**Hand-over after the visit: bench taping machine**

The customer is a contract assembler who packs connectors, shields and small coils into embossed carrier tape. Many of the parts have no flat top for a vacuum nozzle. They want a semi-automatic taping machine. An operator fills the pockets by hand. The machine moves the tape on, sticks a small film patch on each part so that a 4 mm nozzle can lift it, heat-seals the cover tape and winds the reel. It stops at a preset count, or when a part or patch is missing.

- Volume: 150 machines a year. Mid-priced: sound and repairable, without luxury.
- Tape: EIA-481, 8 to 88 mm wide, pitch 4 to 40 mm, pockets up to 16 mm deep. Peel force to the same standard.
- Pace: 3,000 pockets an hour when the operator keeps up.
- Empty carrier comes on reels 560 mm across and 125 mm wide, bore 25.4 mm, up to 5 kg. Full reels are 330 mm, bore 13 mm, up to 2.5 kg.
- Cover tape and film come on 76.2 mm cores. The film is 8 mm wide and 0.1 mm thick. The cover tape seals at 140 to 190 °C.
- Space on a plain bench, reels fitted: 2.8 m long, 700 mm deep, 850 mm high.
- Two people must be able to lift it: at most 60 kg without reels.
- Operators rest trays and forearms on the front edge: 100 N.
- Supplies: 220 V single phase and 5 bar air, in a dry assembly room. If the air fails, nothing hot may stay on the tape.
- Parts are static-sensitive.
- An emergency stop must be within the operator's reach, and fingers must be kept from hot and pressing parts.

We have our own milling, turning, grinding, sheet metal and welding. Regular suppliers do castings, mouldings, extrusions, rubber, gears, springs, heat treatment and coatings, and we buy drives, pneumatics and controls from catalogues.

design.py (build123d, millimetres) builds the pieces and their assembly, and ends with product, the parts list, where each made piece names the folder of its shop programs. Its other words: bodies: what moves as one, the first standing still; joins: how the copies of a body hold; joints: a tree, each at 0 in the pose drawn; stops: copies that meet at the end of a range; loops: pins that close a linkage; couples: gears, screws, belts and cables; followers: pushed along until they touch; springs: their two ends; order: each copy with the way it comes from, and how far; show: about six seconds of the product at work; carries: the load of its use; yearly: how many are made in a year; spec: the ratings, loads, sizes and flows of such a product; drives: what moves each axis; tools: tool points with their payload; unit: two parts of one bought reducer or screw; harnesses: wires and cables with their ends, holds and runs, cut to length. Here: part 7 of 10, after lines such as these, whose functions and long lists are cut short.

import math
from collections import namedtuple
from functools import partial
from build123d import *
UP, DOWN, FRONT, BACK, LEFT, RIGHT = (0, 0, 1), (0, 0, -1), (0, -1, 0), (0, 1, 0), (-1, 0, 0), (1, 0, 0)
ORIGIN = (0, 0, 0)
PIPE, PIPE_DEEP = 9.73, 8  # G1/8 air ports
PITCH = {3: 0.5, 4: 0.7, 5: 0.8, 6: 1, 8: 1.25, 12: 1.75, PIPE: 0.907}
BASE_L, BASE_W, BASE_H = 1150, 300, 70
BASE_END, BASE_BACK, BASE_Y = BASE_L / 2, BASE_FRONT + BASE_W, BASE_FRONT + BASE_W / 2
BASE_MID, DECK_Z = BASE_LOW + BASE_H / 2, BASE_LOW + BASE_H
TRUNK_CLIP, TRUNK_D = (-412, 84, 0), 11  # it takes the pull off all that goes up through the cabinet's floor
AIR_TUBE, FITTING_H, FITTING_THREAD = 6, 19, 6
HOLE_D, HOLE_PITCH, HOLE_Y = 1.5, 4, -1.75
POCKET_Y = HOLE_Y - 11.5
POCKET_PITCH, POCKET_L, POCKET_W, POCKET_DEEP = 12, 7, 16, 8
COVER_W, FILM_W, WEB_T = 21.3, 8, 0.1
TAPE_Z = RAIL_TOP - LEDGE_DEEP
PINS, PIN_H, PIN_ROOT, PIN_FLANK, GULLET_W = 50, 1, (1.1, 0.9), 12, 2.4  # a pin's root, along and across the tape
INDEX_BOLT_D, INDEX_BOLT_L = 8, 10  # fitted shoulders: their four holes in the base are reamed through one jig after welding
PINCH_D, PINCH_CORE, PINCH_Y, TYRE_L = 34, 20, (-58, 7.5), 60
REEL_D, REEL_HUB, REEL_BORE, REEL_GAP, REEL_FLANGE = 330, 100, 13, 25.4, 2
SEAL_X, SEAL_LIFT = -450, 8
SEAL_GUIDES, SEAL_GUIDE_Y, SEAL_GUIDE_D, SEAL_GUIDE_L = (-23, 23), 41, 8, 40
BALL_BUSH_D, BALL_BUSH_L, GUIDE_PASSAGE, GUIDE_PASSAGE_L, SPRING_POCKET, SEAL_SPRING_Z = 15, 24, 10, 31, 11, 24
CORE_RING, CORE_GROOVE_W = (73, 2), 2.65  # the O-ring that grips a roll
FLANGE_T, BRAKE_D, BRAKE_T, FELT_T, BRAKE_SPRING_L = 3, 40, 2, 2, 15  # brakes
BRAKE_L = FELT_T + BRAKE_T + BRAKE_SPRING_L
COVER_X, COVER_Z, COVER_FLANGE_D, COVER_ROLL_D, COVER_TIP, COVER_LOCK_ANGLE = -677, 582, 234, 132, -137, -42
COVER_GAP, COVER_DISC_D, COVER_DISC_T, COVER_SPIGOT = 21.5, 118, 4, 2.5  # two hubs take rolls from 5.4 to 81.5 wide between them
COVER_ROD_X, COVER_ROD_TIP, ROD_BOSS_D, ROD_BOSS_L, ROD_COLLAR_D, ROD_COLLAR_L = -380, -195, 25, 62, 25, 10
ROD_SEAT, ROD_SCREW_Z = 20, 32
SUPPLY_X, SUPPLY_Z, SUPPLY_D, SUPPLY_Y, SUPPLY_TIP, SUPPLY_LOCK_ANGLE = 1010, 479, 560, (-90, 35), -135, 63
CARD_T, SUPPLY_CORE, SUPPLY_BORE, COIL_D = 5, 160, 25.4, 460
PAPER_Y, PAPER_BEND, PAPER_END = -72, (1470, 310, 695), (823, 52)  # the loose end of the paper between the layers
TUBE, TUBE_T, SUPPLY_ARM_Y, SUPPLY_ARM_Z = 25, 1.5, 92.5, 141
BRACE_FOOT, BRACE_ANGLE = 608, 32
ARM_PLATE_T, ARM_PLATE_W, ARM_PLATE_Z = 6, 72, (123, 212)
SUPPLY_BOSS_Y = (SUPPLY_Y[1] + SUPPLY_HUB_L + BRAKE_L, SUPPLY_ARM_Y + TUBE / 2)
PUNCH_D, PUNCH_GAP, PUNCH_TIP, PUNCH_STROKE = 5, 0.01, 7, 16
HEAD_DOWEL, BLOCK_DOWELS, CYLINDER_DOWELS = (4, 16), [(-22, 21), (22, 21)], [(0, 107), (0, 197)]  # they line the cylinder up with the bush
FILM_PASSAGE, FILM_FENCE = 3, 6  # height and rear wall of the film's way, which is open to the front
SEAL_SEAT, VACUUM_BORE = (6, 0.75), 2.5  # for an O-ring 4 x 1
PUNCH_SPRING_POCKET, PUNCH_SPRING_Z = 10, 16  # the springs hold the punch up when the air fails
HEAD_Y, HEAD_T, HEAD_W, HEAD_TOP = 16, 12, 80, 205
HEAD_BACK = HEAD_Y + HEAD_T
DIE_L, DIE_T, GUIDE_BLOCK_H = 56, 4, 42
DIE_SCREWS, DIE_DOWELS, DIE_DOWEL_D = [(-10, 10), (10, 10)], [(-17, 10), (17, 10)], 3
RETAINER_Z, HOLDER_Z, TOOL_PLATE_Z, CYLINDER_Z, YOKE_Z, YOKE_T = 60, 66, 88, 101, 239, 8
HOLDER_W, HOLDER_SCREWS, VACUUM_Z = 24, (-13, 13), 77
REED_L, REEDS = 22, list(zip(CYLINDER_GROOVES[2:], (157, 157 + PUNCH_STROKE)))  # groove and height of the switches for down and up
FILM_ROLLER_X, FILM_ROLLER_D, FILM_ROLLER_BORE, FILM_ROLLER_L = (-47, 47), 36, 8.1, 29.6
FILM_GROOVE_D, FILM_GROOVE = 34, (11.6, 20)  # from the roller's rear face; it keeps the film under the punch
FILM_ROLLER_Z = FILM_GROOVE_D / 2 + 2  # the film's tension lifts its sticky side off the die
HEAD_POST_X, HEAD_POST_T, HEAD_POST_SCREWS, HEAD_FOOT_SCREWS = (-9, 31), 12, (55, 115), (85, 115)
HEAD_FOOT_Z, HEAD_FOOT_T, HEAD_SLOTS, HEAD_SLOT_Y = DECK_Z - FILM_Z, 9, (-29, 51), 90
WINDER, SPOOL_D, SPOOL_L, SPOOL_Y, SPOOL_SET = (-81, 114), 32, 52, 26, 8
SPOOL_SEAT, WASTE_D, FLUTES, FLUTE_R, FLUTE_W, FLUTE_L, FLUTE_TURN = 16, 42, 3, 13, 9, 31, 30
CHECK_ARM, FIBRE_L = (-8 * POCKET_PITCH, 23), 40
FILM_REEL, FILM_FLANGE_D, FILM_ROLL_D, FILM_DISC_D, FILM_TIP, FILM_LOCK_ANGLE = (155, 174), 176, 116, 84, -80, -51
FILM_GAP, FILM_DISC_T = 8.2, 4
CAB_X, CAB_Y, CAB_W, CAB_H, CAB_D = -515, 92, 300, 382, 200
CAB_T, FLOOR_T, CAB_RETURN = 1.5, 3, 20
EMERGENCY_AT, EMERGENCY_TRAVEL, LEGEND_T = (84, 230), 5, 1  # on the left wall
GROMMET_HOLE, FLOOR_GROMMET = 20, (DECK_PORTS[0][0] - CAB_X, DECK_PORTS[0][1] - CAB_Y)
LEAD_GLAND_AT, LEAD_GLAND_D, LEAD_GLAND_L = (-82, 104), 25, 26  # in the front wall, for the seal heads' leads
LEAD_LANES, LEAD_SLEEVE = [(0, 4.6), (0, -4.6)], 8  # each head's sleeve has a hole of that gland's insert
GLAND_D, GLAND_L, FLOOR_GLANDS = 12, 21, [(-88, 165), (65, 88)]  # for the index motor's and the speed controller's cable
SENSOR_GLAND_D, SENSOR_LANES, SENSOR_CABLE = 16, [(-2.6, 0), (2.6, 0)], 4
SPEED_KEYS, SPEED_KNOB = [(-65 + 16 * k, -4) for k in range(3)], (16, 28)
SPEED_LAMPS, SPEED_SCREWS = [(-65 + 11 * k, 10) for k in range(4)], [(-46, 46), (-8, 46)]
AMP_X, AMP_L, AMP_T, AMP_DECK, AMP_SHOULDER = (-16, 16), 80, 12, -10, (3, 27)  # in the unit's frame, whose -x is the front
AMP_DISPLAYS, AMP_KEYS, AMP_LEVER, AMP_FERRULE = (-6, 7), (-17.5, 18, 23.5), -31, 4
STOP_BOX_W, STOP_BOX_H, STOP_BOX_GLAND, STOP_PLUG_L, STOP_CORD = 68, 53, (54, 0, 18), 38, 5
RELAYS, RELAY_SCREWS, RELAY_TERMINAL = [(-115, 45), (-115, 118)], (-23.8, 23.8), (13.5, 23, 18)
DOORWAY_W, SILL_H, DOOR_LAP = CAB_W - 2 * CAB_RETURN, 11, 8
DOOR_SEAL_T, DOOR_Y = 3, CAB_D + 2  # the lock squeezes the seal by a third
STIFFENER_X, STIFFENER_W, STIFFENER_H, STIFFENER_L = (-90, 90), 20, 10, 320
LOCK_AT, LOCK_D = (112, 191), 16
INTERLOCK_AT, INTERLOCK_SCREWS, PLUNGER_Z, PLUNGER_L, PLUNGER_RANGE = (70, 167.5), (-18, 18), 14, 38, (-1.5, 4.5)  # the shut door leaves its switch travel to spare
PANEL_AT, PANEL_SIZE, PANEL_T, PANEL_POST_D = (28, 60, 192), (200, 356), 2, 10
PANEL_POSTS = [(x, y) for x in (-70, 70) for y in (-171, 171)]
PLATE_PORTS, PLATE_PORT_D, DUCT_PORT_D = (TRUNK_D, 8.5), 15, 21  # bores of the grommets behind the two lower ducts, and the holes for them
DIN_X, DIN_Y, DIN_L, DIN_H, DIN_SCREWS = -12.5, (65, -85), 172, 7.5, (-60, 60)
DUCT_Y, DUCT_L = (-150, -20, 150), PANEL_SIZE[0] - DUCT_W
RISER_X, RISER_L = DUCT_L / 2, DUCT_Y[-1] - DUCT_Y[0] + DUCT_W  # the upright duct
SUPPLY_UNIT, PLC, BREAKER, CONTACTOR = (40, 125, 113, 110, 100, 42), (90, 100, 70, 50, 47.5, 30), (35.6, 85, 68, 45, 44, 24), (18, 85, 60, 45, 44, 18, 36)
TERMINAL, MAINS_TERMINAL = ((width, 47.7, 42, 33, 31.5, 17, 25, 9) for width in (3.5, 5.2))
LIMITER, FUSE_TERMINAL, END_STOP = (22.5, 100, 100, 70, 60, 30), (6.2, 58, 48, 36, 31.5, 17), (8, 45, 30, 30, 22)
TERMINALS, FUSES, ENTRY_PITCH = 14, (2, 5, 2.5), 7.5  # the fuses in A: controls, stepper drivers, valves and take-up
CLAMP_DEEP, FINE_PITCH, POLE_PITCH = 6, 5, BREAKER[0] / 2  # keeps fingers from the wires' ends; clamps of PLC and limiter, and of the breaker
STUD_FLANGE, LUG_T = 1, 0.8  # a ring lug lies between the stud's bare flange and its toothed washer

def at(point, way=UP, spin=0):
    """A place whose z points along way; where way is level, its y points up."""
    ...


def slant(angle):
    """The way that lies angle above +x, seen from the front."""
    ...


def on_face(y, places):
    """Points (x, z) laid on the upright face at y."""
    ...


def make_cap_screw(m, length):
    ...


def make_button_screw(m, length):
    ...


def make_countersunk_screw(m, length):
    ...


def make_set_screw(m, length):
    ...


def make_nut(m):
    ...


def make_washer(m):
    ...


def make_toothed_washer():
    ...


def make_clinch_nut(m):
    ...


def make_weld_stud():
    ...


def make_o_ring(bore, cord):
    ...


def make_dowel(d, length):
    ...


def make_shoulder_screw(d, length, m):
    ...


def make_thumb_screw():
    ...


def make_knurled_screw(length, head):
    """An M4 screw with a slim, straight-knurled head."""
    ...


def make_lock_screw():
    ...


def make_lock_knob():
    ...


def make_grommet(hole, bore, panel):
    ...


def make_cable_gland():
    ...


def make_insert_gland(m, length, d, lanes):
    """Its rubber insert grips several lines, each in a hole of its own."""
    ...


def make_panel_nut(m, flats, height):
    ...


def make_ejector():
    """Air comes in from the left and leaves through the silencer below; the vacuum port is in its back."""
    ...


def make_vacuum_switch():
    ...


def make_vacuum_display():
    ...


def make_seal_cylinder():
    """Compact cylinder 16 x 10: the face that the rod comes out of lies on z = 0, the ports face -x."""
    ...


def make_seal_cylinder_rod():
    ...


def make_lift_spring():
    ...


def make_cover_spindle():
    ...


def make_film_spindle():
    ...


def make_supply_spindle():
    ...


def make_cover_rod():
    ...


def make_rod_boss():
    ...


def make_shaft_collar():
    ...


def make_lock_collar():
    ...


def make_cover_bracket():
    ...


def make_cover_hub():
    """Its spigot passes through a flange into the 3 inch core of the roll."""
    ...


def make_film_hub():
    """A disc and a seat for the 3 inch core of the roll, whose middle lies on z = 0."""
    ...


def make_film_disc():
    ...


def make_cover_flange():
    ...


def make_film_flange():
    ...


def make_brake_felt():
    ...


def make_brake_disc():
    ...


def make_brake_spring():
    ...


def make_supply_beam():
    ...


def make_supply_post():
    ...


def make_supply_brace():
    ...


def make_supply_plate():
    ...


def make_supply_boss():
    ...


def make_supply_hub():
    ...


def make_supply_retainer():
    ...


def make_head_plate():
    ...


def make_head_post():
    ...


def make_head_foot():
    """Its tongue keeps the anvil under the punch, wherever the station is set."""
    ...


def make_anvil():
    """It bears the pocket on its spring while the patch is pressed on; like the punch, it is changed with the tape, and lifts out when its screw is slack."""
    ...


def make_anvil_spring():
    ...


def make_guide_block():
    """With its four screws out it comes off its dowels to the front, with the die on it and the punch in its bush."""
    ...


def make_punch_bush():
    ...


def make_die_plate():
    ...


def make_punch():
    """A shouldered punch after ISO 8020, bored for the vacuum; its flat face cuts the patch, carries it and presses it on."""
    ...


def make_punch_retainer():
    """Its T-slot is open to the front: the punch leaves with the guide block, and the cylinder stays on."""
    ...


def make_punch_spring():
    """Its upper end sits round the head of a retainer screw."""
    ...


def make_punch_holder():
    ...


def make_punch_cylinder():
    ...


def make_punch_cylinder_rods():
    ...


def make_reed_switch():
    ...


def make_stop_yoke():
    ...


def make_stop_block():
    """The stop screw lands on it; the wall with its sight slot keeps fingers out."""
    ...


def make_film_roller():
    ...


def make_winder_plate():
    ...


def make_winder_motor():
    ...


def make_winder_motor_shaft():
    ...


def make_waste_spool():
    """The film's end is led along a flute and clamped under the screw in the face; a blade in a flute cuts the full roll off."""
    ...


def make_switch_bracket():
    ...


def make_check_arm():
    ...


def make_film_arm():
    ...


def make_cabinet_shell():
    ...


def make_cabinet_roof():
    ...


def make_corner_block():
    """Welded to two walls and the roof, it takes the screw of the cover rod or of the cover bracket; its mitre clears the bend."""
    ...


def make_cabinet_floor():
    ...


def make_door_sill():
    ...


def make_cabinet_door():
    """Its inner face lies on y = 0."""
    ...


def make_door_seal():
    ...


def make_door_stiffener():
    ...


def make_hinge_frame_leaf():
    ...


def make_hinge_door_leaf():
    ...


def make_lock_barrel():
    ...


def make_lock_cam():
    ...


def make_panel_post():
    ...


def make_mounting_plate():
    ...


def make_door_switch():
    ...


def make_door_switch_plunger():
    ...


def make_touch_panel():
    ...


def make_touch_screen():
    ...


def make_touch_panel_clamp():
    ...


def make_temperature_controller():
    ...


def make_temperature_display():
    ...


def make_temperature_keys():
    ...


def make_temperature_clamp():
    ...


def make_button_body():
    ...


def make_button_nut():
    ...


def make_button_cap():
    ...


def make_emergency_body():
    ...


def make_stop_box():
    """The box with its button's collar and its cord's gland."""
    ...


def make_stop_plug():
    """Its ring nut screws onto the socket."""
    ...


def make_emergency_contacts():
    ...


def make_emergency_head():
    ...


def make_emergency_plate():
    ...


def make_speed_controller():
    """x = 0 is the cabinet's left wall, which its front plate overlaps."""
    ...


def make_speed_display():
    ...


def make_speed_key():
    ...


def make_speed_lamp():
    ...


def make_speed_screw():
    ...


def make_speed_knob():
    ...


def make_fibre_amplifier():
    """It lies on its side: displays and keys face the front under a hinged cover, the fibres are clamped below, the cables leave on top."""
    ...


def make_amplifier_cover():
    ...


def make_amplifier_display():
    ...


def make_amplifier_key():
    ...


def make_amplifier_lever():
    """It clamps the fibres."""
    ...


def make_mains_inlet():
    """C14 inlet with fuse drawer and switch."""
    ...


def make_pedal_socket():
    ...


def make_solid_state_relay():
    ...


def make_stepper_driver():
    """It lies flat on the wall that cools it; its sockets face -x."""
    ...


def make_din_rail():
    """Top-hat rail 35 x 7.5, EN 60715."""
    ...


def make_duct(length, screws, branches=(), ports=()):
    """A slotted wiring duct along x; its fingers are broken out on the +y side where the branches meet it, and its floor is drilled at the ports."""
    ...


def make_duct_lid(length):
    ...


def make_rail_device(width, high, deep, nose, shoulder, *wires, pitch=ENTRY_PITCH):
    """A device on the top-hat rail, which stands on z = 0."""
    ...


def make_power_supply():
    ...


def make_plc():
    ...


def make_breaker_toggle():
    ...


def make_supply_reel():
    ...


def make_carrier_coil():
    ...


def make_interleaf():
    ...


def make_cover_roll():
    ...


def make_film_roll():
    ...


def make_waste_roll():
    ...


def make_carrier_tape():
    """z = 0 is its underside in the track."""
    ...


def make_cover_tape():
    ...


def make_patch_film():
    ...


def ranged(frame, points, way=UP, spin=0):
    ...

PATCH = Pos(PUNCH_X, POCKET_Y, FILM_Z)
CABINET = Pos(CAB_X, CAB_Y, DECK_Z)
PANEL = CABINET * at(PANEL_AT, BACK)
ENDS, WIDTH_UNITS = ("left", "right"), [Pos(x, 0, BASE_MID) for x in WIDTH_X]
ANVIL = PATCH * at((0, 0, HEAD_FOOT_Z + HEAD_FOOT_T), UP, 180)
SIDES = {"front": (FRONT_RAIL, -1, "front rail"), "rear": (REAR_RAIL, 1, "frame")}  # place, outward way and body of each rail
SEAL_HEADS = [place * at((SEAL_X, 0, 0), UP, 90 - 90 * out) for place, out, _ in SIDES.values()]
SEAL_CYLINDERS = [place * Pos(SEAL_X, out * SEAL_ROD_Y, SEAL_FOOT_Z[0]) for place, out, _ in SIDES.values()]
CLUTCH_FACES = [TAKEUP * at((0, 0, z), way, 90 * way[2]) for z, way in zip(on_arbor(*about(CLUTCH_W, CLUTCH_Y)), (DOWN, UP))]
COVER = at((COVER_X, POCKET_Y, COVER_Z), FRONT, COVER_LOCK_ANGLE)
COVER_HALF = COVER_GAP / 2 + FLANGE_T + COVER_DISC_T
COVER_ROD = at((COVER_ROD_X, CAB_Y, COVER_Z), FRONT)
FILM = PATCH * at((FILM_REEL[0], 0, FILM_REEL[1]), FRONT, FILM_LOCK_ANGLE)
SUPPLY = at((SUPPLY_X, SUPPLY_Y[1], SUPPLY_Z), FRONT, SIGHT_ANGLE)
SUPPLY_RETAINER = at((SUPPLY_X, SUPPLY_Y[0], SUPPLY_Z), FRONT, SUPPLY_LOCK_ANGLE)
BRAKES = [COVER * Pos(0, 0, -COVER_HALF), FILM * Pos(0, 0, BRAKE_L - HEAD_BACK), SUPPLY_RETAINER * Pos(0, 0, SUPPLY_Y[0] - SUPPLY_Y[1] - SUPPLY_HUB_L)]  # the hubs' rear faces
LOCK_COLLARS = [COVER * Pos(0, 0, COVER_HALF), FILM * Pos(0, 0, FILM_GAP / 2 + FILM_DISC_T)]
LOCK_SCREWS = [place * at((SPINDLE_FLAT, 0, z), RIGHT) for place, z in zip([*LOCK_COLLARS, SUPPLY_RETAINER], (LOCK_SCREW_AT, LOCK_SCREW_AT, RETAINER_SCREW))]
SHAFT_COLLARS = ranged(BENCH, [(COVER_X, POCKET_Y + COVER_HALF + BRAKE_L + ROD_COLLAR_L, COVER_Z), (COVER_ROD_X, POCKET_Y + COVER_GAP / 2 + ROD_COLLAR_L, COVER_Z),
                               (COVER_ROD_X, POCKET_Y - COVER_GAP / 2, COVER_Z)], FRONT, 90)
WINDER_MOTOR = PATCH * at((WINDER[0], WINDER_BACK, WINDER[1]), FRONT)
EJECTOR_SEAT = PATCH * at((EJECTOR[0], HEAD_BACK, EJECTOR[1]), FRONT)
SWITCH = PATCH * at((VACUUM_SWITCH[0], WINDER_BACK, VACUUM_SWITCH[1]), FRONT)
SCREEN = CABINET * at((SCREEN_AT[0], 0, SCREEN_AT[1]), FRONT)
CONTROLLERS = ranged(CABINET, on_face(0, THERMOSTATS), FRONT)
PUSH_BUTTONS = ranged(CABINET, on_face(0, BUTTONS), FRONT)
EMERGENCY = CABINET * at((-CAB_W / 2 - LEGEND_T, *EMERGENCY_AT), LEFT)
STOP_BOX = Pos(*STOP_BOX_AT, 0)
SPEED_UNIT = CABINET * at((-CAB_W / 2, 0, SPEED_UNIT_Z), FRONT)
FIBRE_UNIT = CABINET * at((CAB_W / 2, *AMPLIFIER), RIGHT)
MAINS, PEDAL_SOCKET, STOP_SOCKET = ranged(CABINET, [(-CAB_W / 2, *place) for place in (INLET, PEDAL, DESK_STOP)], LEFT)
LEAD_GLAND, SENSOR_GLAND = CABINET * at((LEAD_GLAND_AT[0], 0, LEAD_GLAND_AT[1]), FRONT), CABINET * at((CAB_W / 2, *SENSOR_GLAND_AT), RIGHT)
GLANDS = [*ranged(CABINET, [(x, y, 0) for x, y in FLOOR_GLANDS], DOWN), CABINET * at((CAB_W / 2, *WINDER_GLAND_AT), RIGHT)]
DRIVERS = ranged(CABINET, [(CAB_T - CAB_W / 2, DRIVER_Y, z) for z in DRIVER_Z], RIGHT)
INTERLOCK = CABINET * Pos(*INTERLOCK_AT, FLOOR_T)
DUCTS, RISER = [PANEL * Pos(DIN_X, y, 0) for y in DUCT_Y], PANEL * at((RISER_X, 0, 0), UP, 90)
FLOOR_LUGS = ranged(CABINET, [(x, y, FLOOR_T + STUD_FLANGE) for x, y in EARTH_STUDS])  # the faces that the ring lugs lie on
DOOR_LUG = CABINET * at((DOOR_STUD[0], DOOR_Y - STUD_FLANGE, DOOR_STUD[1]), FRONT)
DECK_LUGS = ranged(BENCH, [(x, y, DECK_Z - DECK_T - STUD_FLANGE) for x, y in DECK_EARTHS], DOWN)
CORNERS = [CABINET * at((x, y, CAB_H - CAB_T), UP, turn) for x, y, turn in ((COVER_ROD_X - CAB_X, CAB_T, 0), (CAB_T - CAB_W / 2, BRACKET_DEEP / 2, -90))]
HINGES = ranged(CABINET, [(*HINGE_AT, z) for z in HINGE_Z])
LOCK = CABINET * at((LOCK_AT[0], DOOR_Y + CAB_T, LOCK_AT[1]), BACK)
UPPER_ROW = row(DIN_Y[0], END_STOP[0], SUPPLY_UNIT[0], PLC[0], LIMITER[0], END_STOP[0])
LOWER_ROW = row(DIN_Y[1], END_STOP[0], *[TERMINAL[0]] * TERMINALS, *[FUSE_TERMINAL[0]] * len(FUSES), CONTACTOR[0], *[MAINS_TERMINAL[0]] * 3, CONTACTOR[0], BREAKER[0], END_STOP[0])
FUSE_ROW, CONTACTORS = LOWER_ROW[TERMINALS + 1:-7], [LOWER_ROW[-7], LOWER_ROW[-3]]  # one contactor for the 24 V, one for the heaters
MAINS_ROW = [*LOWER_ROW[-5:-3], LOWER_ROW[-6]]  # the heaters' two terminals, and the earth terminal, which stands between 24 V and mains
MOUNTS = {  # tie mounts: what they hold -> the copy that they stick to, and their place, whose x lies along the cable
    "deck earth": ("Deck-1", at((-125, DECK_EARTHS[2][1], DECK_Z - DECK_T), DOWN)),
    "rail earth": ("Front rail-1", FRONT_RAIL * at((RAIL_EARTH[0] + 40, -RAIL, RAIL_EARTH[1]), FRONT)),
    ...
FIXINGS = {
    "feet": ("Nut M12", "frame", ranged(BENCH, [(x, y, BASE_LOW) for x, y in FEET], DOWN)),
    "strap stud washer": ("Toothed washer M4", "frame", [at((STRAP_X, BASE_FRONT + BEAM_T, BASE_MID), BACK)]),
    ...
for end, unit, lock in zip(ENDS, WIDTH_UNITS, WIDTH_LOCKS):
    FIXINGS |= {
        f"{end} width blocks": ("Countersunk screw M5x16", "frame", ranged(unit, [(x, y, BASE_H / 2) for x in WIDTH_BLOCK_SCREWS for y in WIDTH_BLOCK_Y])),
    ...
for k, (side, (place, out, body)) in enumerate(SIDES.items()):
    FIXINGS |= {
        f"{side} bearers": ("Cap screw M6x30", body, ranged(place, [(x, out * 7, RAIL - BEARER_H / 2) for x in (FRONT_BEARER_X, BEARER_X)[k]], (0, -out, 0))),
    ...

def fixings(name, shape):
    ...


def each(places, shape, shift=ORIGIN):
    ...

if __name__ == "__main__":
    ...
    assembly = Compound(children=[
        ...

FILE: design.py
        *each(SEAL_HEADS, make_lift_spring(), (0, SEAL_GUIDE_Y, SEAL_SPRING_Z)),  # Lift spring
        *each(SEAL_CYLINDERS, make_seal_cylinder()),  # Seal cylinder
        *each(SEAL_CYLINDERS, make_seal_cylinder_rod()),  # Seal cylinder rod

        PATCH * Pos(0, HEAD_Y, 0) * make_head_plate(),  # Head plate
        *each(ranged(PATCH, on_face(HEAD_BACK, BLOCK_DOWELS + CYLINDER_DOWELS), FRONT), make_dowel(*HEAD_DOWEL)),  # Head dowel
        *each([PATCH * Pos(x, 0, 0) for x in HEAD_POST_X], make_head_post()),  # Head post
        PATCH * Pos(0, 0, HEAD_FOOT_Z) * make_head_foot(),  # Head foot
        ANVIL * make_anvil(),  # Anvil
        ANVIL * make_anvil_spring(),  # Anvil spring
        PATCH * make_guide_block(),  # Punch guide block
        PATCH * Pos(0, 0, FILM_PASSAGE) * make_punch_bush(),  # Punch bush
        PATCH * make_die_plate(),  # Die plate
        *each([PATCH * Pos(x, y, -DIE_T) for x, y in DIE_DOWELS], make_dowel(DIE_DOWEL_D, 12)),  # Die dowel
        PATCH * make_punch(),  # Punch
        PATCH * Pos(0, 0, RETAINER_Z) * make_punch_retainer(),  # Punch retainer
        *each([PATCH * Pos(x, 0, PUNCH_SPRING_Z) for x in HOLDER_SCREWS], make_punch_spring()),  # Punch spring
        PATCH * Pos(0, 0, HOLDER_Z) * make_punch_holder(),  # Punch holder
        PATCH * Pos(0, 0, HOLDER_Z + SEAL_SEAT[1] / 2) * make_o_ring(4, 1),  # Punch seal
        PATCH * make_punch_cylinder(),  # Punch cylinder
        PATCH * make_punch_cylinder_rods(),  # Punch cylinder rods
        *each(ranged(PATCH, on_face(-HEAD_Y, REEDS)), make_reed_switch()),  # Reed switch
        PATCH * Pos(0, 0, YOKE_Z) * make_stop_yoke(),  # Stop yoke
        PATCH * Pos(0, 0, HEAD_TOP) * make_stop_block(),  # Stop block
        *each(ranged(PATCH, [(x, HEAD_Y - 0.2, FILM_ROLLER_Z) for x in FILM_ROLLER_X], FRONT), make_film_roller()),  # Film roller
        PATCH * Pos(0, HEAD_BACK, 0) * make_winder_plate(),  # Winder plate
        WINDER_MOTOR * make_winder_motor(),  # Winder motor
        WINDER_MOTOR * make_winder_motor_shaft(),  # Winder motor shaft
        PATCH * at((WINDER[0], SPOOL_Y, WINDER[1]), FRONT) * make_waste_spool(),  # Waste spool
        PATCH * at((WINDER[0], FILM_W / 2, WINDER[1]), FRONT) * make_waste_roll(),  # Waste roll
        EJECTOR_SEAT * make_ejector(),  # Ejector
        SWITCH * make_vacuum_switch(),  # Vacuum switch
        SWITCH * make_vacuum_display(),  # Vacuum display
        SWITCH * Pos(0, 0, -2) * make_switch_bracket(),  # Switch bracket
        PATCH * Pos(CHECK_ARM[0], 0, CHECK_ARM[1]) * make_check_arm(),  # Check arm
        PATCH * Pos(FILM_REEL[0], HEAD_BACK, FILM_REEL[1]) * make_film_arm(),  # Film arm
        FILM * Pos(0, 0, -HEAD_BACK) * make_film_spindle(),  # Film spindle
        FILM * make_film_hub(),  # Film hub
        FILM * Pos(0, 0, -FILM_GAP / 2 - FLANGE_T) * make_film_flange(),  # Film flange
        FILM * Pos(0, 0, -FILM_GAP / 2) * make_film_roll(),  # Film roll
        FILM * Pos(0, 0, FILM_GAP / 2) * make_film_disc(),  # Film disc

        FILM * make_o_ring(*CORE_RING),  # Core ring
        *each(BRAKES + CLUTCH_FACES, make_brake_felt(), (0, 0, -FELT_T)),  # Brake felt
        *each(BRAKES + CLUTCH_FACES, make_brake_disc(), (0, 0, -FELT_T - BRAKE_T)),  # Brake disc
        *each(BRAKES, make_brake_spring(), (0, 0, -BRAKE_L)),  # Brake spring
        *each(LOCK_COLLARS, make_lock_collar()),  # Lock collar
        *each(LOCK_SCREWS, make_lock_screw()),  # Lock screw
        *each(LOCK_SCREWS, make_lock_knob()),  # Lock knob
        *each(SHAFT_COLLARS, make_shaft_collar()),  # Shaft collar
        Pos(COVER_X, CAB_Y, COVER_Z) * make_cover_bracket(),  # Cover bracket
        at((COVER_X, CAB_Y, COVER_Z), FRONT, COVER_LOCK_ANGLE) * make_cover_spindle(),  # Cover spindle
        *each([COVER * at((0, 0, -COVER_HALF), UP), COVER * at((0, 0, COVER_HALF), DOWN)], make_cover_hub()),  # Cover hub
        *each([COVER * Pos(0, 0, z) for z in (-COVER_GAP / 2 - FLANGE_T, COVER_GAP / 2)], make_cover_flange()),  # Cover flange
        COVER * Pos(0, 0, -COVER_GAP / 2) * make_cover_roll(),  # Cover roll
        COVER_ROD * make_rod_boss(),  # Rod boss
        COVER_ROD * Pos(0, 0, ROD_BOSS_L - ROD_SEAT) * make_cover_rod(),  # Cover rod

        Pos(BASE_END, SUPPLY_ARM_Y, BASE_MID) * make_supply_plate(),  # Supply plate
        Pos(BASE_END + ARM_PLATE_T, SUPPLY_ARM_Y, SUPPLY_ARM_Z) * make_supply_beam(),  # Supply beam
        Pos(SUPPLY_X, SUPPLY_ARM_Y, SUPPLY_ARM_Z) * Rot(0, -90, 0) * make_supply_post(),  # Supply post
        Pos(BRACE_FOOT, SUPPLY_ARM_Y, SUPPLY_ARM_Z + TUBE / 2) * Rot(0, -BRACE_ANGLE, 0) * make_supply_brace(),  # Supply brace
        Pos(SUPPLY_X, SUPPLY_BOSS_Y[0], SUPPLY_Z) * make_supply_boss(),  # Supply boss
        at((SUPPLY_X, SUPPLY_BOSS_Y[0], SUPPLY_Z), FRONT, SUPPLY_LOCK_ANGLE) * make_supply_spindle(),  # Supply spindle
        at((SUPPLY_X, SUPPLY_Y[1], SUPPLY_Z), BACK) * make_supply_hub(),  # Supply hub
        SUPPLY * make_supply_reel(),  # Supply reel
        SUPPLY * Pos(0, 0, CARD_T) * make_carrier_coil(),  # Carrier coil
        SUPPLY_RETAINER * make_supply_retainer(),  # Supply retainer

        CABINET * make_cabinet_shell(),  # Cabinet shell
        CABINET * make_cabinet_floor(),  # Cabinet floor
        CABINET * Pos(0, 0, CAB_H) * make_cabinet_roof(),  # Cabinet roof
        *each(ranged(CABINET, [(0, CAB_D, z) for z in (SILL_H / 2, CAB_H - SILL_H / 2)], FRONT), make_door_sill()),  # Door sill
        CABINET * Pos(0, DOOR_Y, 0) * make_cabinet_door(),  # Cabinet door
        CABINET * Pos(0, DOOR_Y, 0) * make_door_seal(),  # Door seal
        *each([CABINET * Pos(x, DOOR_Y, CAB_H / 2) * Rot(180, 90, 0) for x in STIFFENER_X], make_door_stiffener()),  # Door stiffener
        *each(HINGES, make_hinge_frame_leaf()),  # Hinge frame leaf
        *each(HINGES, make_hinge_door_leaf()),  # Hinge door leaf
        LOCK * make_lock_barrel(),  # Door lock barrel
        LOCK * Pos(0, 0, -CAB_T - 3) * make_panel_nut(LOCK_D, 19, 3),  # Door lock nut
        LOCK * make_lock_cam(),  # Door lock cam
        DOOR_LUG * Pos(0, 0, -STUD_FLANGE) * make_weld_stud(),  # Door earth stud
        INTERLOCK * make_door_switch(),  # Door switch
        CABINET * at((INTERLOCK_AT[0], DOOR_Y, FLOOR_T + PLUNGER_Z), FRONT) * make_door_switch_plunger(),  # Door switch plunger
        SENSOR_GLAND * make_insert_gland(SENSOR_GLAND_D, GLAND_L, SENSOR_CABLE, SENSOR_LANES),  # Sensor gland
        SENSOR_GLAND * Pos(0, 0, -CAB_T - 5) * make_panel_nut(SENSOR_GLAND_D, 22, 5),  # Sensor gland nut
        LEAD_GLAND * make_insert_gland(LEAD_GLAND_D, LEAD_GLAND_L, LEAD_SLEEVE, LEAD_LANES),  # Lead gland
        LEAD_GLAND * Pos(0, 0, -CAB_T - 5) * make_panel_nut(LEAD_GLAND_D, 32, 5),  # Lead gland nut
        CABINET * Pos(*FLOOR_GROMMET, FLOOR_T) * make_grommet(GROMMET_HOLE, TRUNK_D, FLOOR_T),  # Floor grommet
        *each(GLANDS, make_cable_gland()),  # Cable gland
        *each([place * Pos(0, 0, -wall - 5) for place, wall in zip(GLANDS, (FLOOR_T, FLOOR_T, CAB_T))], make_panel_nut(GLAND_D, 17, 5)),  # Cable gland nut
        SCREEN * make_touch_panel(),  # Touch panel
        SCREEN * make_touch_screen(),  # Touch screen
        SCREEN * make_touch_panel_clamp(),  # Touch panel clamp
        *each(CONTROLLERS, make_temperature_controller()),  # Temperature controller
        *each(CONTROLLERS, make_temperature_display()),  # Temperature display
        *each(CONTROLLERS, make_temperature_keys()),  # Temperature keys
        *each(CONTROLLERS, make_temperature_clamp()),  # Temperature clamp
        *each(PUSH_BUTTONS, make_button_body()),  # Button body
        *each(PUSH_BUTTONS, make_button_nut(), (0, 0, -CAB_T - 6)),  # Button nut
        PUSH_BUTTONS[0] * make_button_cap(),  # Start button
        PUSH_BUTTONS[1] * make_button_cap(),  # Stop button
        EMERGENCY * Pos(0, 0, -LEGEND_T) * make_emergency_plate(),  # Emergency stop plate
        EMERGENCY * make_emergency_body(),  # Emergency stop body
        EMERGENCY * make_emergency_head(),  # Emergency stop head
        EMERGENCY * Pos(0, 0, -LEGEND_T - CAB_T - 6) * make_button_nut(),  # Emergency stop nut
        EMERGENCY * make_emergency_contacts(),  # Emergency stop contacts
        SPEED_UNIT * make_speed_controller(),  # Speed controller
        SPEED_UNIT * make_speed_display(),  # Speed display
        *each(ranged(SPEED_UNIT, [(x, y, 6) for x, y in SPEED_KEYS]), make_speed_key()),  # Speed key
        *each(ranged(SPEED_UNIT, [(x, y, 6) for x, y in SPEED_LAMPS]), make_speed_lamp()),  # Speed lamp
        *each(ranged(SPEED_UNIT, [(x, y, 6) for x, y in SPEED_SCREWS]), make_speed_screw()),  # Speed controller screw
        SPEED_UNIT * Pos(*SPEED_KNOB, 6) * make_speed_knob(),  # Speed knob
        FIBRE_UNIT * make_fibre_amplifier(),  # Fibre amplifier
        FIBRE_UNIT * make_amplifier_cover(),  # Amplifier cover
        *each(ranged(FIBRE_UNIT, [(AMP_DECK, y, AMP_T / 2) for y in AMP_DISPLAYS]), make_amplifier_display()),  # Amplifier display
        *each(ranged(FIBRE_UNIT, [(AMP_DECK, y, AMP_T / 2) for y in AMP_KEYS]), make_amplifier_key()),  # Amplifier key
        FIBRE_UNIT * Pos(AMP_X[0], AMP_LEVER, AMP_T / 2) * make_amplifier_lever(),  # Amplifier lever
        MAINS * make_mains_inlet(),  # Mains inlet
        PEDAL_SOCKET * make_pedal_socket(),  # Pedal socket
        PEDAL_SOCKET * Pos(0, 0, -CAB_T - 3) * make_panel_nut(16, 19, 3),  # Pedal socket nut
        STOP_SOCKET * make_pedal_socket(),  # Stop socket
        STOP_SOCKET * Pos(0, 0, -CAB_T - 3) * make_panel_nut(16, 19, 3),  # Stop socket nut
        STOP_SOCKET * make_stop_plug(),  # Stop plug
        STOP_BOX * make_stop_box(),  # Emergency stop box
        STOP_BOX * Pos(0, 0, STOP_BOX_H) * make_emergency_head(),  # Emergency stop box head
        *each(ranged(CABINET, [(x, y, FLOOR_T) for x, y in RELAYS]), make_solid_state_relay()),  # Solid state relay
        *each(CORNERS, make_corner_block()),  # Corner block
        *each(ranged(PANEL, [(x, y, -PANEL_T) for x, y in PANEL_POSTS]), make_panel_post()),  # Panel post
        *each(DECK_LUGS + FLOOR_LUGS, make_weld_stud(), (0, 0, -STUD_FLANGE)),  # Earth stud
        PANEL * make_mounting_plate(),  # Mounting plate
        DUCTS[0] * make_grommet(PLATE_PORT_D, PLATE_PORTS[0], PANEL_T),  # Trunk grommet
        DUCTS[1] * make_grommet(PLATE_PORT_D, PLATE_PORTS[1], PANEL_T),  # Plate grommet
        *each([PANEL * Pos(DIN_X, y, 0) for y in DIN_Y], make_din_rail()),  # Top-hat rail
        *each(DUCTS, make_duct(DUCT_L, DIN_SCREWS, ports=[0])),  # Wiring duct
        *each(DUCTS, make_duct_lid(DUCT_L)),  # Wiring duct lid
        RISER * make_duct(RISER_L, DUCT_Y, DUCT_Y),  # Upright duct
        RISER * make_duct_lid(RISER_L),  # Upright duct lid
        *each(DRIVERS, make_stepper_driver()),  # Stepper driver
        UPPER_ROW[1] * make_power_supply(),  # Power supply
        UPPER_ROW[2] * make_plc(),  # PLC
        UPPER_ROW[3] * make_rail_device(*LIMITER, pitch=FINE_PITCH),  # Temperature limiter
        *each(LOWER_ROW[1:TERMINALS + 1], make_rail_device(*TERMINAL)),  # Terminal
        *each(FUSE_ROW, make_rail_device(*FUSE_TERMINAL)),  # Fuse terminal
        *each(MAINS_ROW[:2], make_rail_device(*MAINS_TERMINAL)),  # Heater terminal
        MAINS_ROW[2] * make_rail_device(*MAINS_TERMINAL),  # Earth terminal
        *each(CONTACTORS, make_rail_device(*CONTACTOR)),  # Contactor
        LOWER_ROW[-2] * make_rail_device(*BREAKER, pitch=POLE_PITCH),  # Circuit breaker
        LOWER_ROW[-2] * make_breaker_toggle(),  # Breaker toggle
        *each([UPPER_ROW[0], LOWER_ROW[0], UPPER_ROW[-1], LOWER_ROW[-1]], make_rail_device(*END_STOP)),  # End stop

        Pos(0, 0, TAPE_Z) * make_carrier_tape(),  # Carrier tape
        Pos(0, PAPER_Y, 0) * make_interleaf(),  # Interleaf
        Pos(0, POCKET_Y, 0) * make_cover_tape(),  # Cover tape
        PATCH * make_patch_film(),  # Patch film

        *fixings("Button screw M3x6", make_button_screw(3, 6)),  # Button screw M3x6
        *fixings("Button screw M3x8", make_button_screw(3, 8)),  # Button screw M3x8
        *fixings("Button screw M4x6", make_button_screw(4, 6)),  # Button screw M4x6
        *fixings("Button screw M4x10", make_button_screw(4, 10)),  # Button screw M4x10
        *fixings("Button screw M4x12", make_button_screw(4, 12)),  # Button screw M4x12
        *fixings("Button screw M5x16", make_button_screw(5, 16)),  # Button screw M5x16
        *fixings("Cap screw M3x6", make_cap_screw(3, 6)),  # Cap screw M3x6
        *fixings("Cap screw M3x8", make_cap_screw(3, 8)),  # Cap screw M3x8
        *fixings("Cap screw M3x12", make_cap_screw(3, 12)),  # Cap screw M3x12
        *fixings("Cap screw M3x20", make_cap_screw(3, 20)),  # Cap screw M3x20
        *fixings("Cap screw M3x35", make_cap_screw(3, 35)),  # Cap screw M3x35
        *fixings("Cap screw M3x50", make_cap_screw(3, 50)),  # Cap screw M3x50
        *fixings("Cap screw M4x8", make_cap_screw(4, 8)),  # Cap screw M4x8
        *fixings("Cap screw M4x10", make_cap_screw(4, 10)),  # Cap screw M4x10
        *fixings("Cap screw M4x12", make_cap_screw(4, 12)),  # Cap screw M4x12
        *fixings("Cap screw M4x16", make_cap_screw(4, 16)),  # Cap screw M4x16
        *fixings("Cap screw M4x20", make_cap_screw(4, 20)),  # Cap screw M4x20
        *fixings("Cap screw M4x25", make_cap_screw(4, 25)),  # Cap screw M4x25

        *fixings("Cap screw M4x30", make_cap_screw(4, 30)),  # Cap screw M4x30
        *fixings("Cap screw M4x35", make_cap_screw(4, 35)),  # Cap screw M4x35
        *fixings("Cap screw M4x40", make_cap_screw(4, 40)),  # Cap screw M4x40
        *fixings("Cap screw M5x12", make_cap_screw(5, 12)),  # Cap screw M5x12
        *fixings("Cap screw M5x16", make_cap_screw(5, 16)),  # Cap screw M5x16
        *fixings("Cap screw M5x20", make_cap_screw(5, 20)),  # Cap screw M5x20
        *fixings("Cap screw M5x25", make_cap_screw(5, 25)),  # Cap screw M5x25
        *fixings("Cap screw M5x35", make_cap_screw(5, 35)),  # Cap screw M5x35
        *fixings("Cap screw M5x40", make_cap_screw(5, 40)),  # Cap screw M5x40
        *fixings("Cap screw M6x16", make_cap_screw(6, 16)),  # Cap screw M6x16
        *fixings("Cap screw M6x30", make_cap_screw(6, 30)),  # Cap screw M6x30
        *fixings("Cap screw M6x35", make_cap_screw(6, 35)),  # Cap screw M6x35
        *fixings("Cap screw M6x40", make_cap_screw(6, 40)),  # Cap screw M6x40
        *fixings("Countersunk screw M3x10", make_countersunk_screw(3, 10)),  # Countersunk screw M3x10
        *fixings("Countersunk screw M3x12", make_countersunk_screw(3, 12)),  # Countersunk screw M3x12
        *fixings("Countersunk screw M3x16", make_countersunk_screw(3, 16)),  # Countersunk screw M3x16
        *fixings("Countersunk screw M4x12", make_countersunk_screw(4, 12)),  # Countersunk screw M4x12
        *fixings("Countersunk screw M4x16", make_countersunk_screw(4, 16)),  # Countersunk screw M4x16
        *fixings("Countersunk screw M5x16", make_countersunk_screw(5, 16)),  # Countersunk screw M5x16
        *fixings("Set screw M3x3", make_set_screw(3, 3)),  # Set screw M3x3
        *fixings("Set screw M4x4", make_set_screw(4, 4)),  # Set screw M4x4
        *fixings("Set screw M4x6", make_set_screw(4, 6)),  # Set screw M4x6
        *fixings("Set screw M4x16", make_set_screw(4, 16)),  # Set screw M4x16
        *fixings("Set screw M5x8", make_set_screw(5, 8)),  # Set screw M5x8
        *fixings("Set screw M8x50", make_set_screw(8, 50)),  # Set screw M8x50
        *fixings("Shoulder screw 5x6", make_shoulder_screw(5, 6, 4)),  # Shoulder screw 5x6
        *fixings("Shoulder screw 5x10", make_shoulder_screw(5, 10, 4)),  # Shoulder screw 5x10
        *fixings("Shoulder screw 5x20", make_shoulder_screw(5, 20, 4)),  # Shoulder screw 5x20
        *fixings("Shoulder screw 8x10", make_shoulder_screw(INDEX_BOLT_D, INDEX_BOLT_L, 6)),  # Shoulder screw 8x10
        *fixings("Shoulder screw 8x30", make_shoulder_screw(8, 30, 6)),  # Shoulder screw 8x30
        *fixings("Thumb screw M4x20", make_thumb_screw()),  # Thumb screw M4x20
        *fixings("Tall thumb screw M4x12", make_knurled_screw(12, 16)),  # Tall thumb screw M4x12
        *fixings("Tall thumb screw M4x20", make_knurled_screw(20, 24)),  # Tall thumb screw M4x20
        *fixings("Washer M4", make_washer(4)),  # Washer M4
        *fixings("Washer M5", make_washer(5)),  # Washer M5
        *fixings("Washer M8", make_washer(8)),  # Washer M8
        *fixings("Toothed washer M4", make_toothed_washer()),  # Toothed washer M4
        *fixings("Clinch nut M4", make_clinch_nut(4)),  # Clinch nut M4
        *fixings("Clinch nut M5", make_clinch_nut(5)),  # Clinch nut M5
        *fixings("Nut M3", make_nut(3)),  # Nut M3
        *fixings("Nut M4", make_nut(4)),  # Nut M4
        *fixings("Nut M5", make_nut(5)),  # Nut M5
        *fixings("Nut M6", make_nut(6)),  # Nut M6
        *fixings("Nut M12", make_nut(12)),  # Nut M12
        *fixings("Thin nut M8", make_nut(8)),  # Thin nut M8
    ])


# ======== The product

def made(name, material, finish, **more):
    return {name: {"folder": name.lower().replace(" ", "_"), "material": material, "finish": finish, **more}}


def all_made(material, finish, *names, **more):
    return {name: made(name, material, finish, **more)[name] for name in names}


def bought(what, material, finish, grams, **more):
    return {"bought": what, "material": material, "finish": finish, "grams": grams, **more}


def threads(m, points, way, length, male=False, pitch=None):
    return [{"male": male, "d": m, "pitch": pitch or PITCH[m], "from": p, "to": tuple(Vector(p) + Vector(way) * length)} for p in points]


def copies(name, *numbers):
    return [f"{name}-{n}" for n in numbers]


def first(*names):
    return [f"{name}-1" for name in names]


def fixed(what):
    """The copies of one entry of FIXINGS."""
    piece, _, places = FIXINGS[what]
    before = sum(len(where) for other, _, where in list(FIXINGS.values())[:list(FIXINGS).index(what)] if other == piece)
    return copies(piece, *range(before + 1, before + len(places) + 1))


def spot(frame, x=0, y=0, z=0):
    return tuple(round(v, 3) for v in (frame * Pos(x, y, z)).position)


def put(names, way=None, travel=20, **more):
    return {"put": [names] if isinstance(names, str) else names, **({"from": way, "travel": travel} if way else {}), **more}


def fix(what, *then):
    """The step that screws in one entry of FIXINGS; then is the further way out of a closed room."""
    piece, _, places = FIXINGS[what]
    length = int(piece.rpartition("x")[2]) if "x" in piece else 8
    way, travel = [round(v, 6) for v in places[0].z_axis.direction], length + (12 if "Shoulder" in piece else 1)
    return put(fixed(what), path=[[v * travel for v in way], *then]) if then else put(fixed(what), way, travel)


def group(name, way, travel, *steps):
    return [{"group": name, "steps": list(steps)}, put(f"@{name}", way, travel)]


def joint(name, kind, on, moves, point, axis, **more):
    return {"name": name, "type": kind, "on": on, "moves": moves, "at": point, "axis": axis, **more}


def mounts(*names):
    return copies("Tie mount", *[list(MOUNTS).index(name) + 1 for name in names])


def stick(*names):
    """The step that sticks on tie mounts which face the same way."""
    return put(mounts(*names), [round(v, 6) for v in MOUNTS[names[0]][1].z_axis.direction])


def width_unit_steps(k, end, *more):
    front, rear = 2 * k - 1, 2 * k
    return [*group(f"{end} width unit", DOWN, 90,
                   put(f"Carriage-{k}"), put(f"Guide bush-{front}", BACK, 42), put(f"Guide bush-{rear}", BACK, 22), put(f"Wiper-{front}", FRONT, 20), put(f"Wiper-{rear}", BACK, 5),
                   put([f"Lead screw-{k}", f"Lead nut-{k}"], BACK, 120), put(f"Nut circlip-{k}", BACK, 80), fix(f"{end} lead nut"),
                   put(f"Grease nipple-{k}", DOWN, 8), put(f"Guide shaft-{k}", BACK, 125),
                   *group(f"{end} front block", FRONT, 20, put(f"Width block-{front}"), put(f"Flanged bush-{front}", BACK, 10)),
                   *group(f"{end} rear block", BACK, 60, put(f"Width block-{rear}"), put(f"Flanged bush-{rear}", FRONT, 10)),
                   fix(f"{end} guide shaft"), fix(f"{end} width lock"), *more, put(f"Small pulley-{k}", BACK, 40), fix(f"{end} pulley")),
            fix(f"{end} width blocks")]


def seal_head_steps(k, side, elbows):
    pair, out, inward = (2 * k - 1, 2 * k), (0, SIDES[side][1], 0), (0, -SIDES[side][1], 0)
    return [put(copies("Cross pin", *pair), out),
            *group(f"{side} seal base", out, 30, put(f"Seal base-{k}"), put(copies("Ball bush", *pair), UP, 26), put(f"Seal anvil-{k}", UP, 30), fix(f"{side} seal anvil"),
                   put(f"Stop wedge-{k}", out), fix(f"{side} stop wedge"), put(f"Setting spring-{k}", inward, 48)),
            fix(f"{side} setting stop"), fix(f"{side} setting washer"), fix(f"{side} setting screw"),
            *group(f"{side} seal cylinder", DOWN, 135, put([f"Seal cylinder-{k}", f"Seal cylinder rod-{k}"]), put(f"Pull rod-{k}", UP, 10), put(elbows, LEFT, 6)),
            fix(f"{side} seal cylinder"), put(f"Lift spring-{k}", UP, 25),
            *group(f"{side} seal head", UP, 40, put(f"Shoe carrier-{k}"), put(copies("Seal guide pin", *pair), DOWN, 10), put(f"Shoe insulator-{k}", DOWN, 10),
                   put(f"Seal shoe-{k}", DOWN, 10), fix(f"{side} shoe"), put(f"Thermocouple-{k}", LEFT, 8), put(f"Heater-{k}", LEFT, 50), fix(f"{side} heater"),
                   put(f"Stop dog-{k}", out), fix(f"{side} stop dog"),
                   put(f"Lead arm-{k}", DOWN, 25), fix(f"{side} lead arm"), put(f"Lead clip-{k}", DOWN), fix(f"{side} lead clip"), fix(f"{side} lead clip nut")),
            fix(f"{side} pull rod"), fix(f"{side} shoe levelling"), put(f"Head cap-{k}", UP), fix(f"{side} head cap")]


def brake_steps(k, travel):
    return [put(f"{name}-{k}", FRONT, travel) for name in ("Brake spring", "Brake disc", "Brake felt")]


def lock_step(k, angle):
    return put([f"Lock screw-{k}", f"Lock knob-{k}"], slant(angle), 20)


STEEL, SHEET, ALUMINIUM, STAINLESS, FREE_STAINLESS = "mild steel S235", "steel DC01", "aluminium 6061-T6", "stainless steel 304", "stainless steel 303"
ALUMINIUM_SHEET = "aluminium 5052-H32"
STANDARDS = {"Cap screw": "ISO4762", "Button screw": "ISO7380", "Countersunk screw": "ISO10642", "Set screw": "ISO4026", "Nut": "ISO4032", "Thin nut": "ISO4035", "Clinch nut": "CLINCH", "Washer": "ISO7089"}
FOOT_UNIT = "levelling foot M12 x 150, steel base 62, rubber pad, 500 kg"
GAUGE_UNIT = "panel pressure gauge 40 with front flange 58 and clamp ring, 0 to 10 bar"
REGULATOR_UNIT = "panel air regulator, 0.5 to 7 bar, relieving, M30 nut, push-in ports"
VALVE_UNIT = "pneumatic solenoid valve 5/2 for a manifold, G1/8, 24 V DC 3 W, with plug"
FILTER_UNIT = "air filter-regulator G1/8, 5 um, 500 L/min, with bracket, gauge and drain"
SHUT_OFF_UNIT = "pneumatic hand slide valve 3/2, G1/8 male to female, 10 bar"
LEAD_UNIT = "lead screw Tr12 x 3, 186 long, ends turned to 8, with bronze nut 22 x 24, grooved for grease and drilled for a set screw"
INDEX_MOTOR_UNIT = "two-phase stepper motor, NEMA 23 face, 56 long, 1.2 N m, 2.8 A"
WINDER_MOTOR_UNIT = "two-phase stepper motor, NEMA 17 face, 40 long, 0.42 N m, 1.5 A"
GEAR_MOTOR_UNIT = "DC motor 24 V 30 W with planetary gearbox 36, 60 rpm, 3 N m"
SEAL_CYLINDER_UNIT = "double-acting short-stroke air cylinder, bore 16, stroke 10, rod tapped M4"
PUNCH_CYLINDER_UNIT = "twin-rod air cylinder 20 x 20, through rods, magnetic pistons, dowel hole and dowel slot"
VACUUM_UNIT = "digital vacuum switch, 0 to -100 kPa, PNP 24 V"
AMPLIFIER_UNIT = "two-channel fibre-optic sensor amplifier, PNP 24 V"
LOCK_SCREW_UNIT = "star knob 25, M6x45 stud, DIN 6336"
LOCK_UNIT = "cam lock 16 x 11, cranked cam 23 with ramps, 2 keys"
SCREEN_UNIT = "touch panel 7 inch, cut-out 188 x 132, 24 V 6 W, with mounting clamp"
THERMOSTAT_UNIT = "PID temperature controller 1/16 DIN, type K, SSR output and alarm contact, 230 V 5 W"
BUTTON_UNIT = "momentary push button for a 22 hole, one changeover block, 24 V"
EMERGENCY_UNIT = "latching emergency stop button for a 22 hole, mushroom 40, twist release, one NC block, 24 V"
STOP_BOX_UNIT = "emergency stop switch in a yellow box 68 x 68 x 53 with gland, latching mushroom 40, twist release, one NC block, 24 V"
BREAKER_UNIT = "circuit breaker 2-pole C6 400 V"
SPEED_CONTROL_UNIT = "digital speed and torque controller for a DC motor, 24 V 5 A"
PEDAL_UNIT = "round two-pin panel socket M16 for the foot pedal, 24 V"
STOP_SOCKET_UNIT = "round two-pin panel socket M16, keyed for the corded stop box, 24 V"
LEAD_GLAND_UNIT, HOSE_GLAND_UNIT = (f"nylon cable gland M25 x 1.5 with lock nut and an insert for {lines} mm" for lines in ("2 x 8", "3 x 6"))
SENSOR_GLAND_UNIT = "nylon cable gland M16 x 1.5 with lock nut and an insert for 2 x 4 mm"
GLAND_UNIT = "brass EMC cable gland M12 x 1.5 for 3.5 to 7 mm, with a lock nut whose teeth cut the paint"
DOOR_SWITCH_UNIT = "door interlock switch with sprung plunger, 6 mm travel, closed when pressed, 24 V 3 A"
DUCT_UNIT, RISER_UNIT = (f"slotted wiring duct 25 x 60 with lid, {length} long" for length in (DUCT_L, RISER_L))
PIPE_STUD = threads(PIPE, [ORIGIN], DOWN, FITTING_THREAD, True)
BRONZE = "sintered bronze SINT-A50, oil-soaked"

MOVING = {
    "front rail": [*first("Front rail", "Ledge strip", "Guide strip", "Front table", "Edge strip", "Lead guard", "Setting spring"), *mounts("rail earth"),
                   *copies("Carriage", 1, 2), *copies("Lead nut", 1, 2), *copies("Guide bush", 1, 2, 3, 4), *copies("Front bearer", 1, 2, 3, 4),
                   *copies("Wiper", 1, 2, 3, 4), *copies("Grease nipple", 1, 2), *copies("Cross pin", 1, 2), *copies("Nut circlip", 1, 2), *copies("Track dowel", 1, 2, 3)],
    "front seal head": [*first("Seal base", "Seal anvil", "Stop wedge", "Seal cylinder", "Lift spring", "Restrictor"), *copies("Ball bush", 1, 2), *first("Air elbow", "Throttle elbow")],
    "rear seal head": ["Seal base-2", "Seal anvil-2", "Stop wedge-2", "Seal cylinder-2", "Lift spring-2", *copies("Ball bush", 3, 4), *copies("Throttle elbow", 2, 3)],
    **{f"{side} setting screw": [] for side in SIDES},
    **{f"{end} width lock": [] for end in ENDS},
    "left screw": first("Lead screw", "Small pulley"),
    "belt idler": first("Belt idler"),
    "right screw": ["Lead screw-2", "Small pulley-2", *first("Knob shaft", "Width knob")],
    **{f"{side} shoe": [*[f"{name}-{k}" for name in ("Shoe carrier", "Shoe insulator", "Seal shoe", "Heater", "Thermocouple", "Lead arm", "Lead clip", "Stop dog", "Head cap", "Pull rod", "Seal cylinder rod")],
                        *copies("Seal guide pin", 2 * k - 1, 2 * k)] for k, side in enumerate(SIDES, 1)},
    "index shaft": [*first("Index shaft", "Pin wheel", "Large pulley"), *copies("Bearing inner ring", 1, 2)],
    "index rotor": ["Index motor shaft-1", "Small pulley-3"],
    "pinch yoke": first("Front pinch lever", "Rear pinch lever", "Pinch axle"),
    "pinch roller": [*first("Pinch roller core", "Pinch tyre"), *copies("Roller bush", 1, 2)],
    "release": [*first("Release shaft", "Release crank", "Release handle", "Handle pin", "Handle tip", "Handle grip"), *copies("Bar sleeve", 2, 3)],
    "release link": first("Release link"),
    "take-up": [*first("Reel arbor", "Drive flange", "Drive pin", "Clutch sleeve", "Clutch spring", "Take-up reel", "Reel collar"), *copies("Arbor bearing inner ring", 1, 2),
                *copies("Ring spacer", 1, 2), *copies("Brake disc", 4, 5), *copies("Brake felt", 4, 5)],
    "clutch gear": first("Clutch gear", "Clutch bush"),
    "take-up rotor": first("Take-up motor shaft", "Pinion"),
    "punch": [*first("Punch cylinder rods", "Punch", "Punch retainer", "Punch holder", "Punch seal", "Stop yoke"), "Air elbow-2"],
    "anvil": first("Anvil"),
    "winder": first("Winder motor shaft", "Waste spool", "Waste roll"),
    "left film roller": ["Film roller-1"],
    "right film roller": ["Film roller-2"],
    "film reel": first("Film hub", "Film flange", "Core ring", "Film roll", "Film disc"),
    "cover reel": ["Cover roll-1", *copies("Cover hub", 1, 2), *copies("Cover flange", 1, 2)],
    "supply reel": first("Supply hub", "Supply reel", "Carrier coil"),
    "door": [*first("Cabinet door", "Door seal", "Door lock barrel", "Door lock nut", "Door earth stud"), *copies("Hinge door leaf", 1, 2), *copies("Door stiffener", 1, 2), *mounts("door earth")],
    "door cam": first("Door lock cam"),
    "door plunger": first("Door switch plunger"),
    "start button": first("Start button"),
    "stop button": first("Stop button"),
    "emergency stop": first("Emergency stop head"),
    "emergency stop box": first("Emergency stop box head"),
    "shut-off sleeve": first("Shut-off valve sleeve"),
    "front pressure knob": ["Regulator knob-1"],
    "rear pressure knob": ["Regulator knob-2"],
}

BELOW, OVER_SILL, BEHIND = (0, 0, -BASE_H), (0, 0, SILL_H + 3), (0, CAB_D, 0)  # the ways out of the base and the cabinet
STEP = 360 * POCKET_PITCH / (PINS * HOLE_PITCH)  # degrees of the pin wheel for one pocket
UNLOCKED = {f"{end} width lock": 360 for end in ENDS}


def cycle(k):
    """The k-th stroke of the machine: index, punch and seal, lift."""
    film = math.degrees(FILM_W * k)
    tape = math.degrees(POCKET_PITCH * k)
    return [{"move": {"index": STEP * k, "pinch roller": 2 * tape / PINCH_D, "take-up": 2 * tape / REEL_HUB, "supply reel": 2 * tape / COIL_D, "cover reel": 2 * tape / COVER_ROLL_D,
                      "winder": 2 * film / WASTE_D, "film reel": 2 * film / FILM_ROLL_D, "left film roller": 2 * film / FILM_GROOVE_D, "right film roller": 2 * film / FILM_GROOVE_D}, "seconds": 0.4},
            {"move": {"punch": PUNCH_STROKE, "front shoe": SEAL_LIFT, "rear shoe": SEAL_LIFT}, "seconds": 0.35},
            {"move": {"punch": 0, "front shoe": 0, "rear shoe": 0}, "seconds": 0.25}]
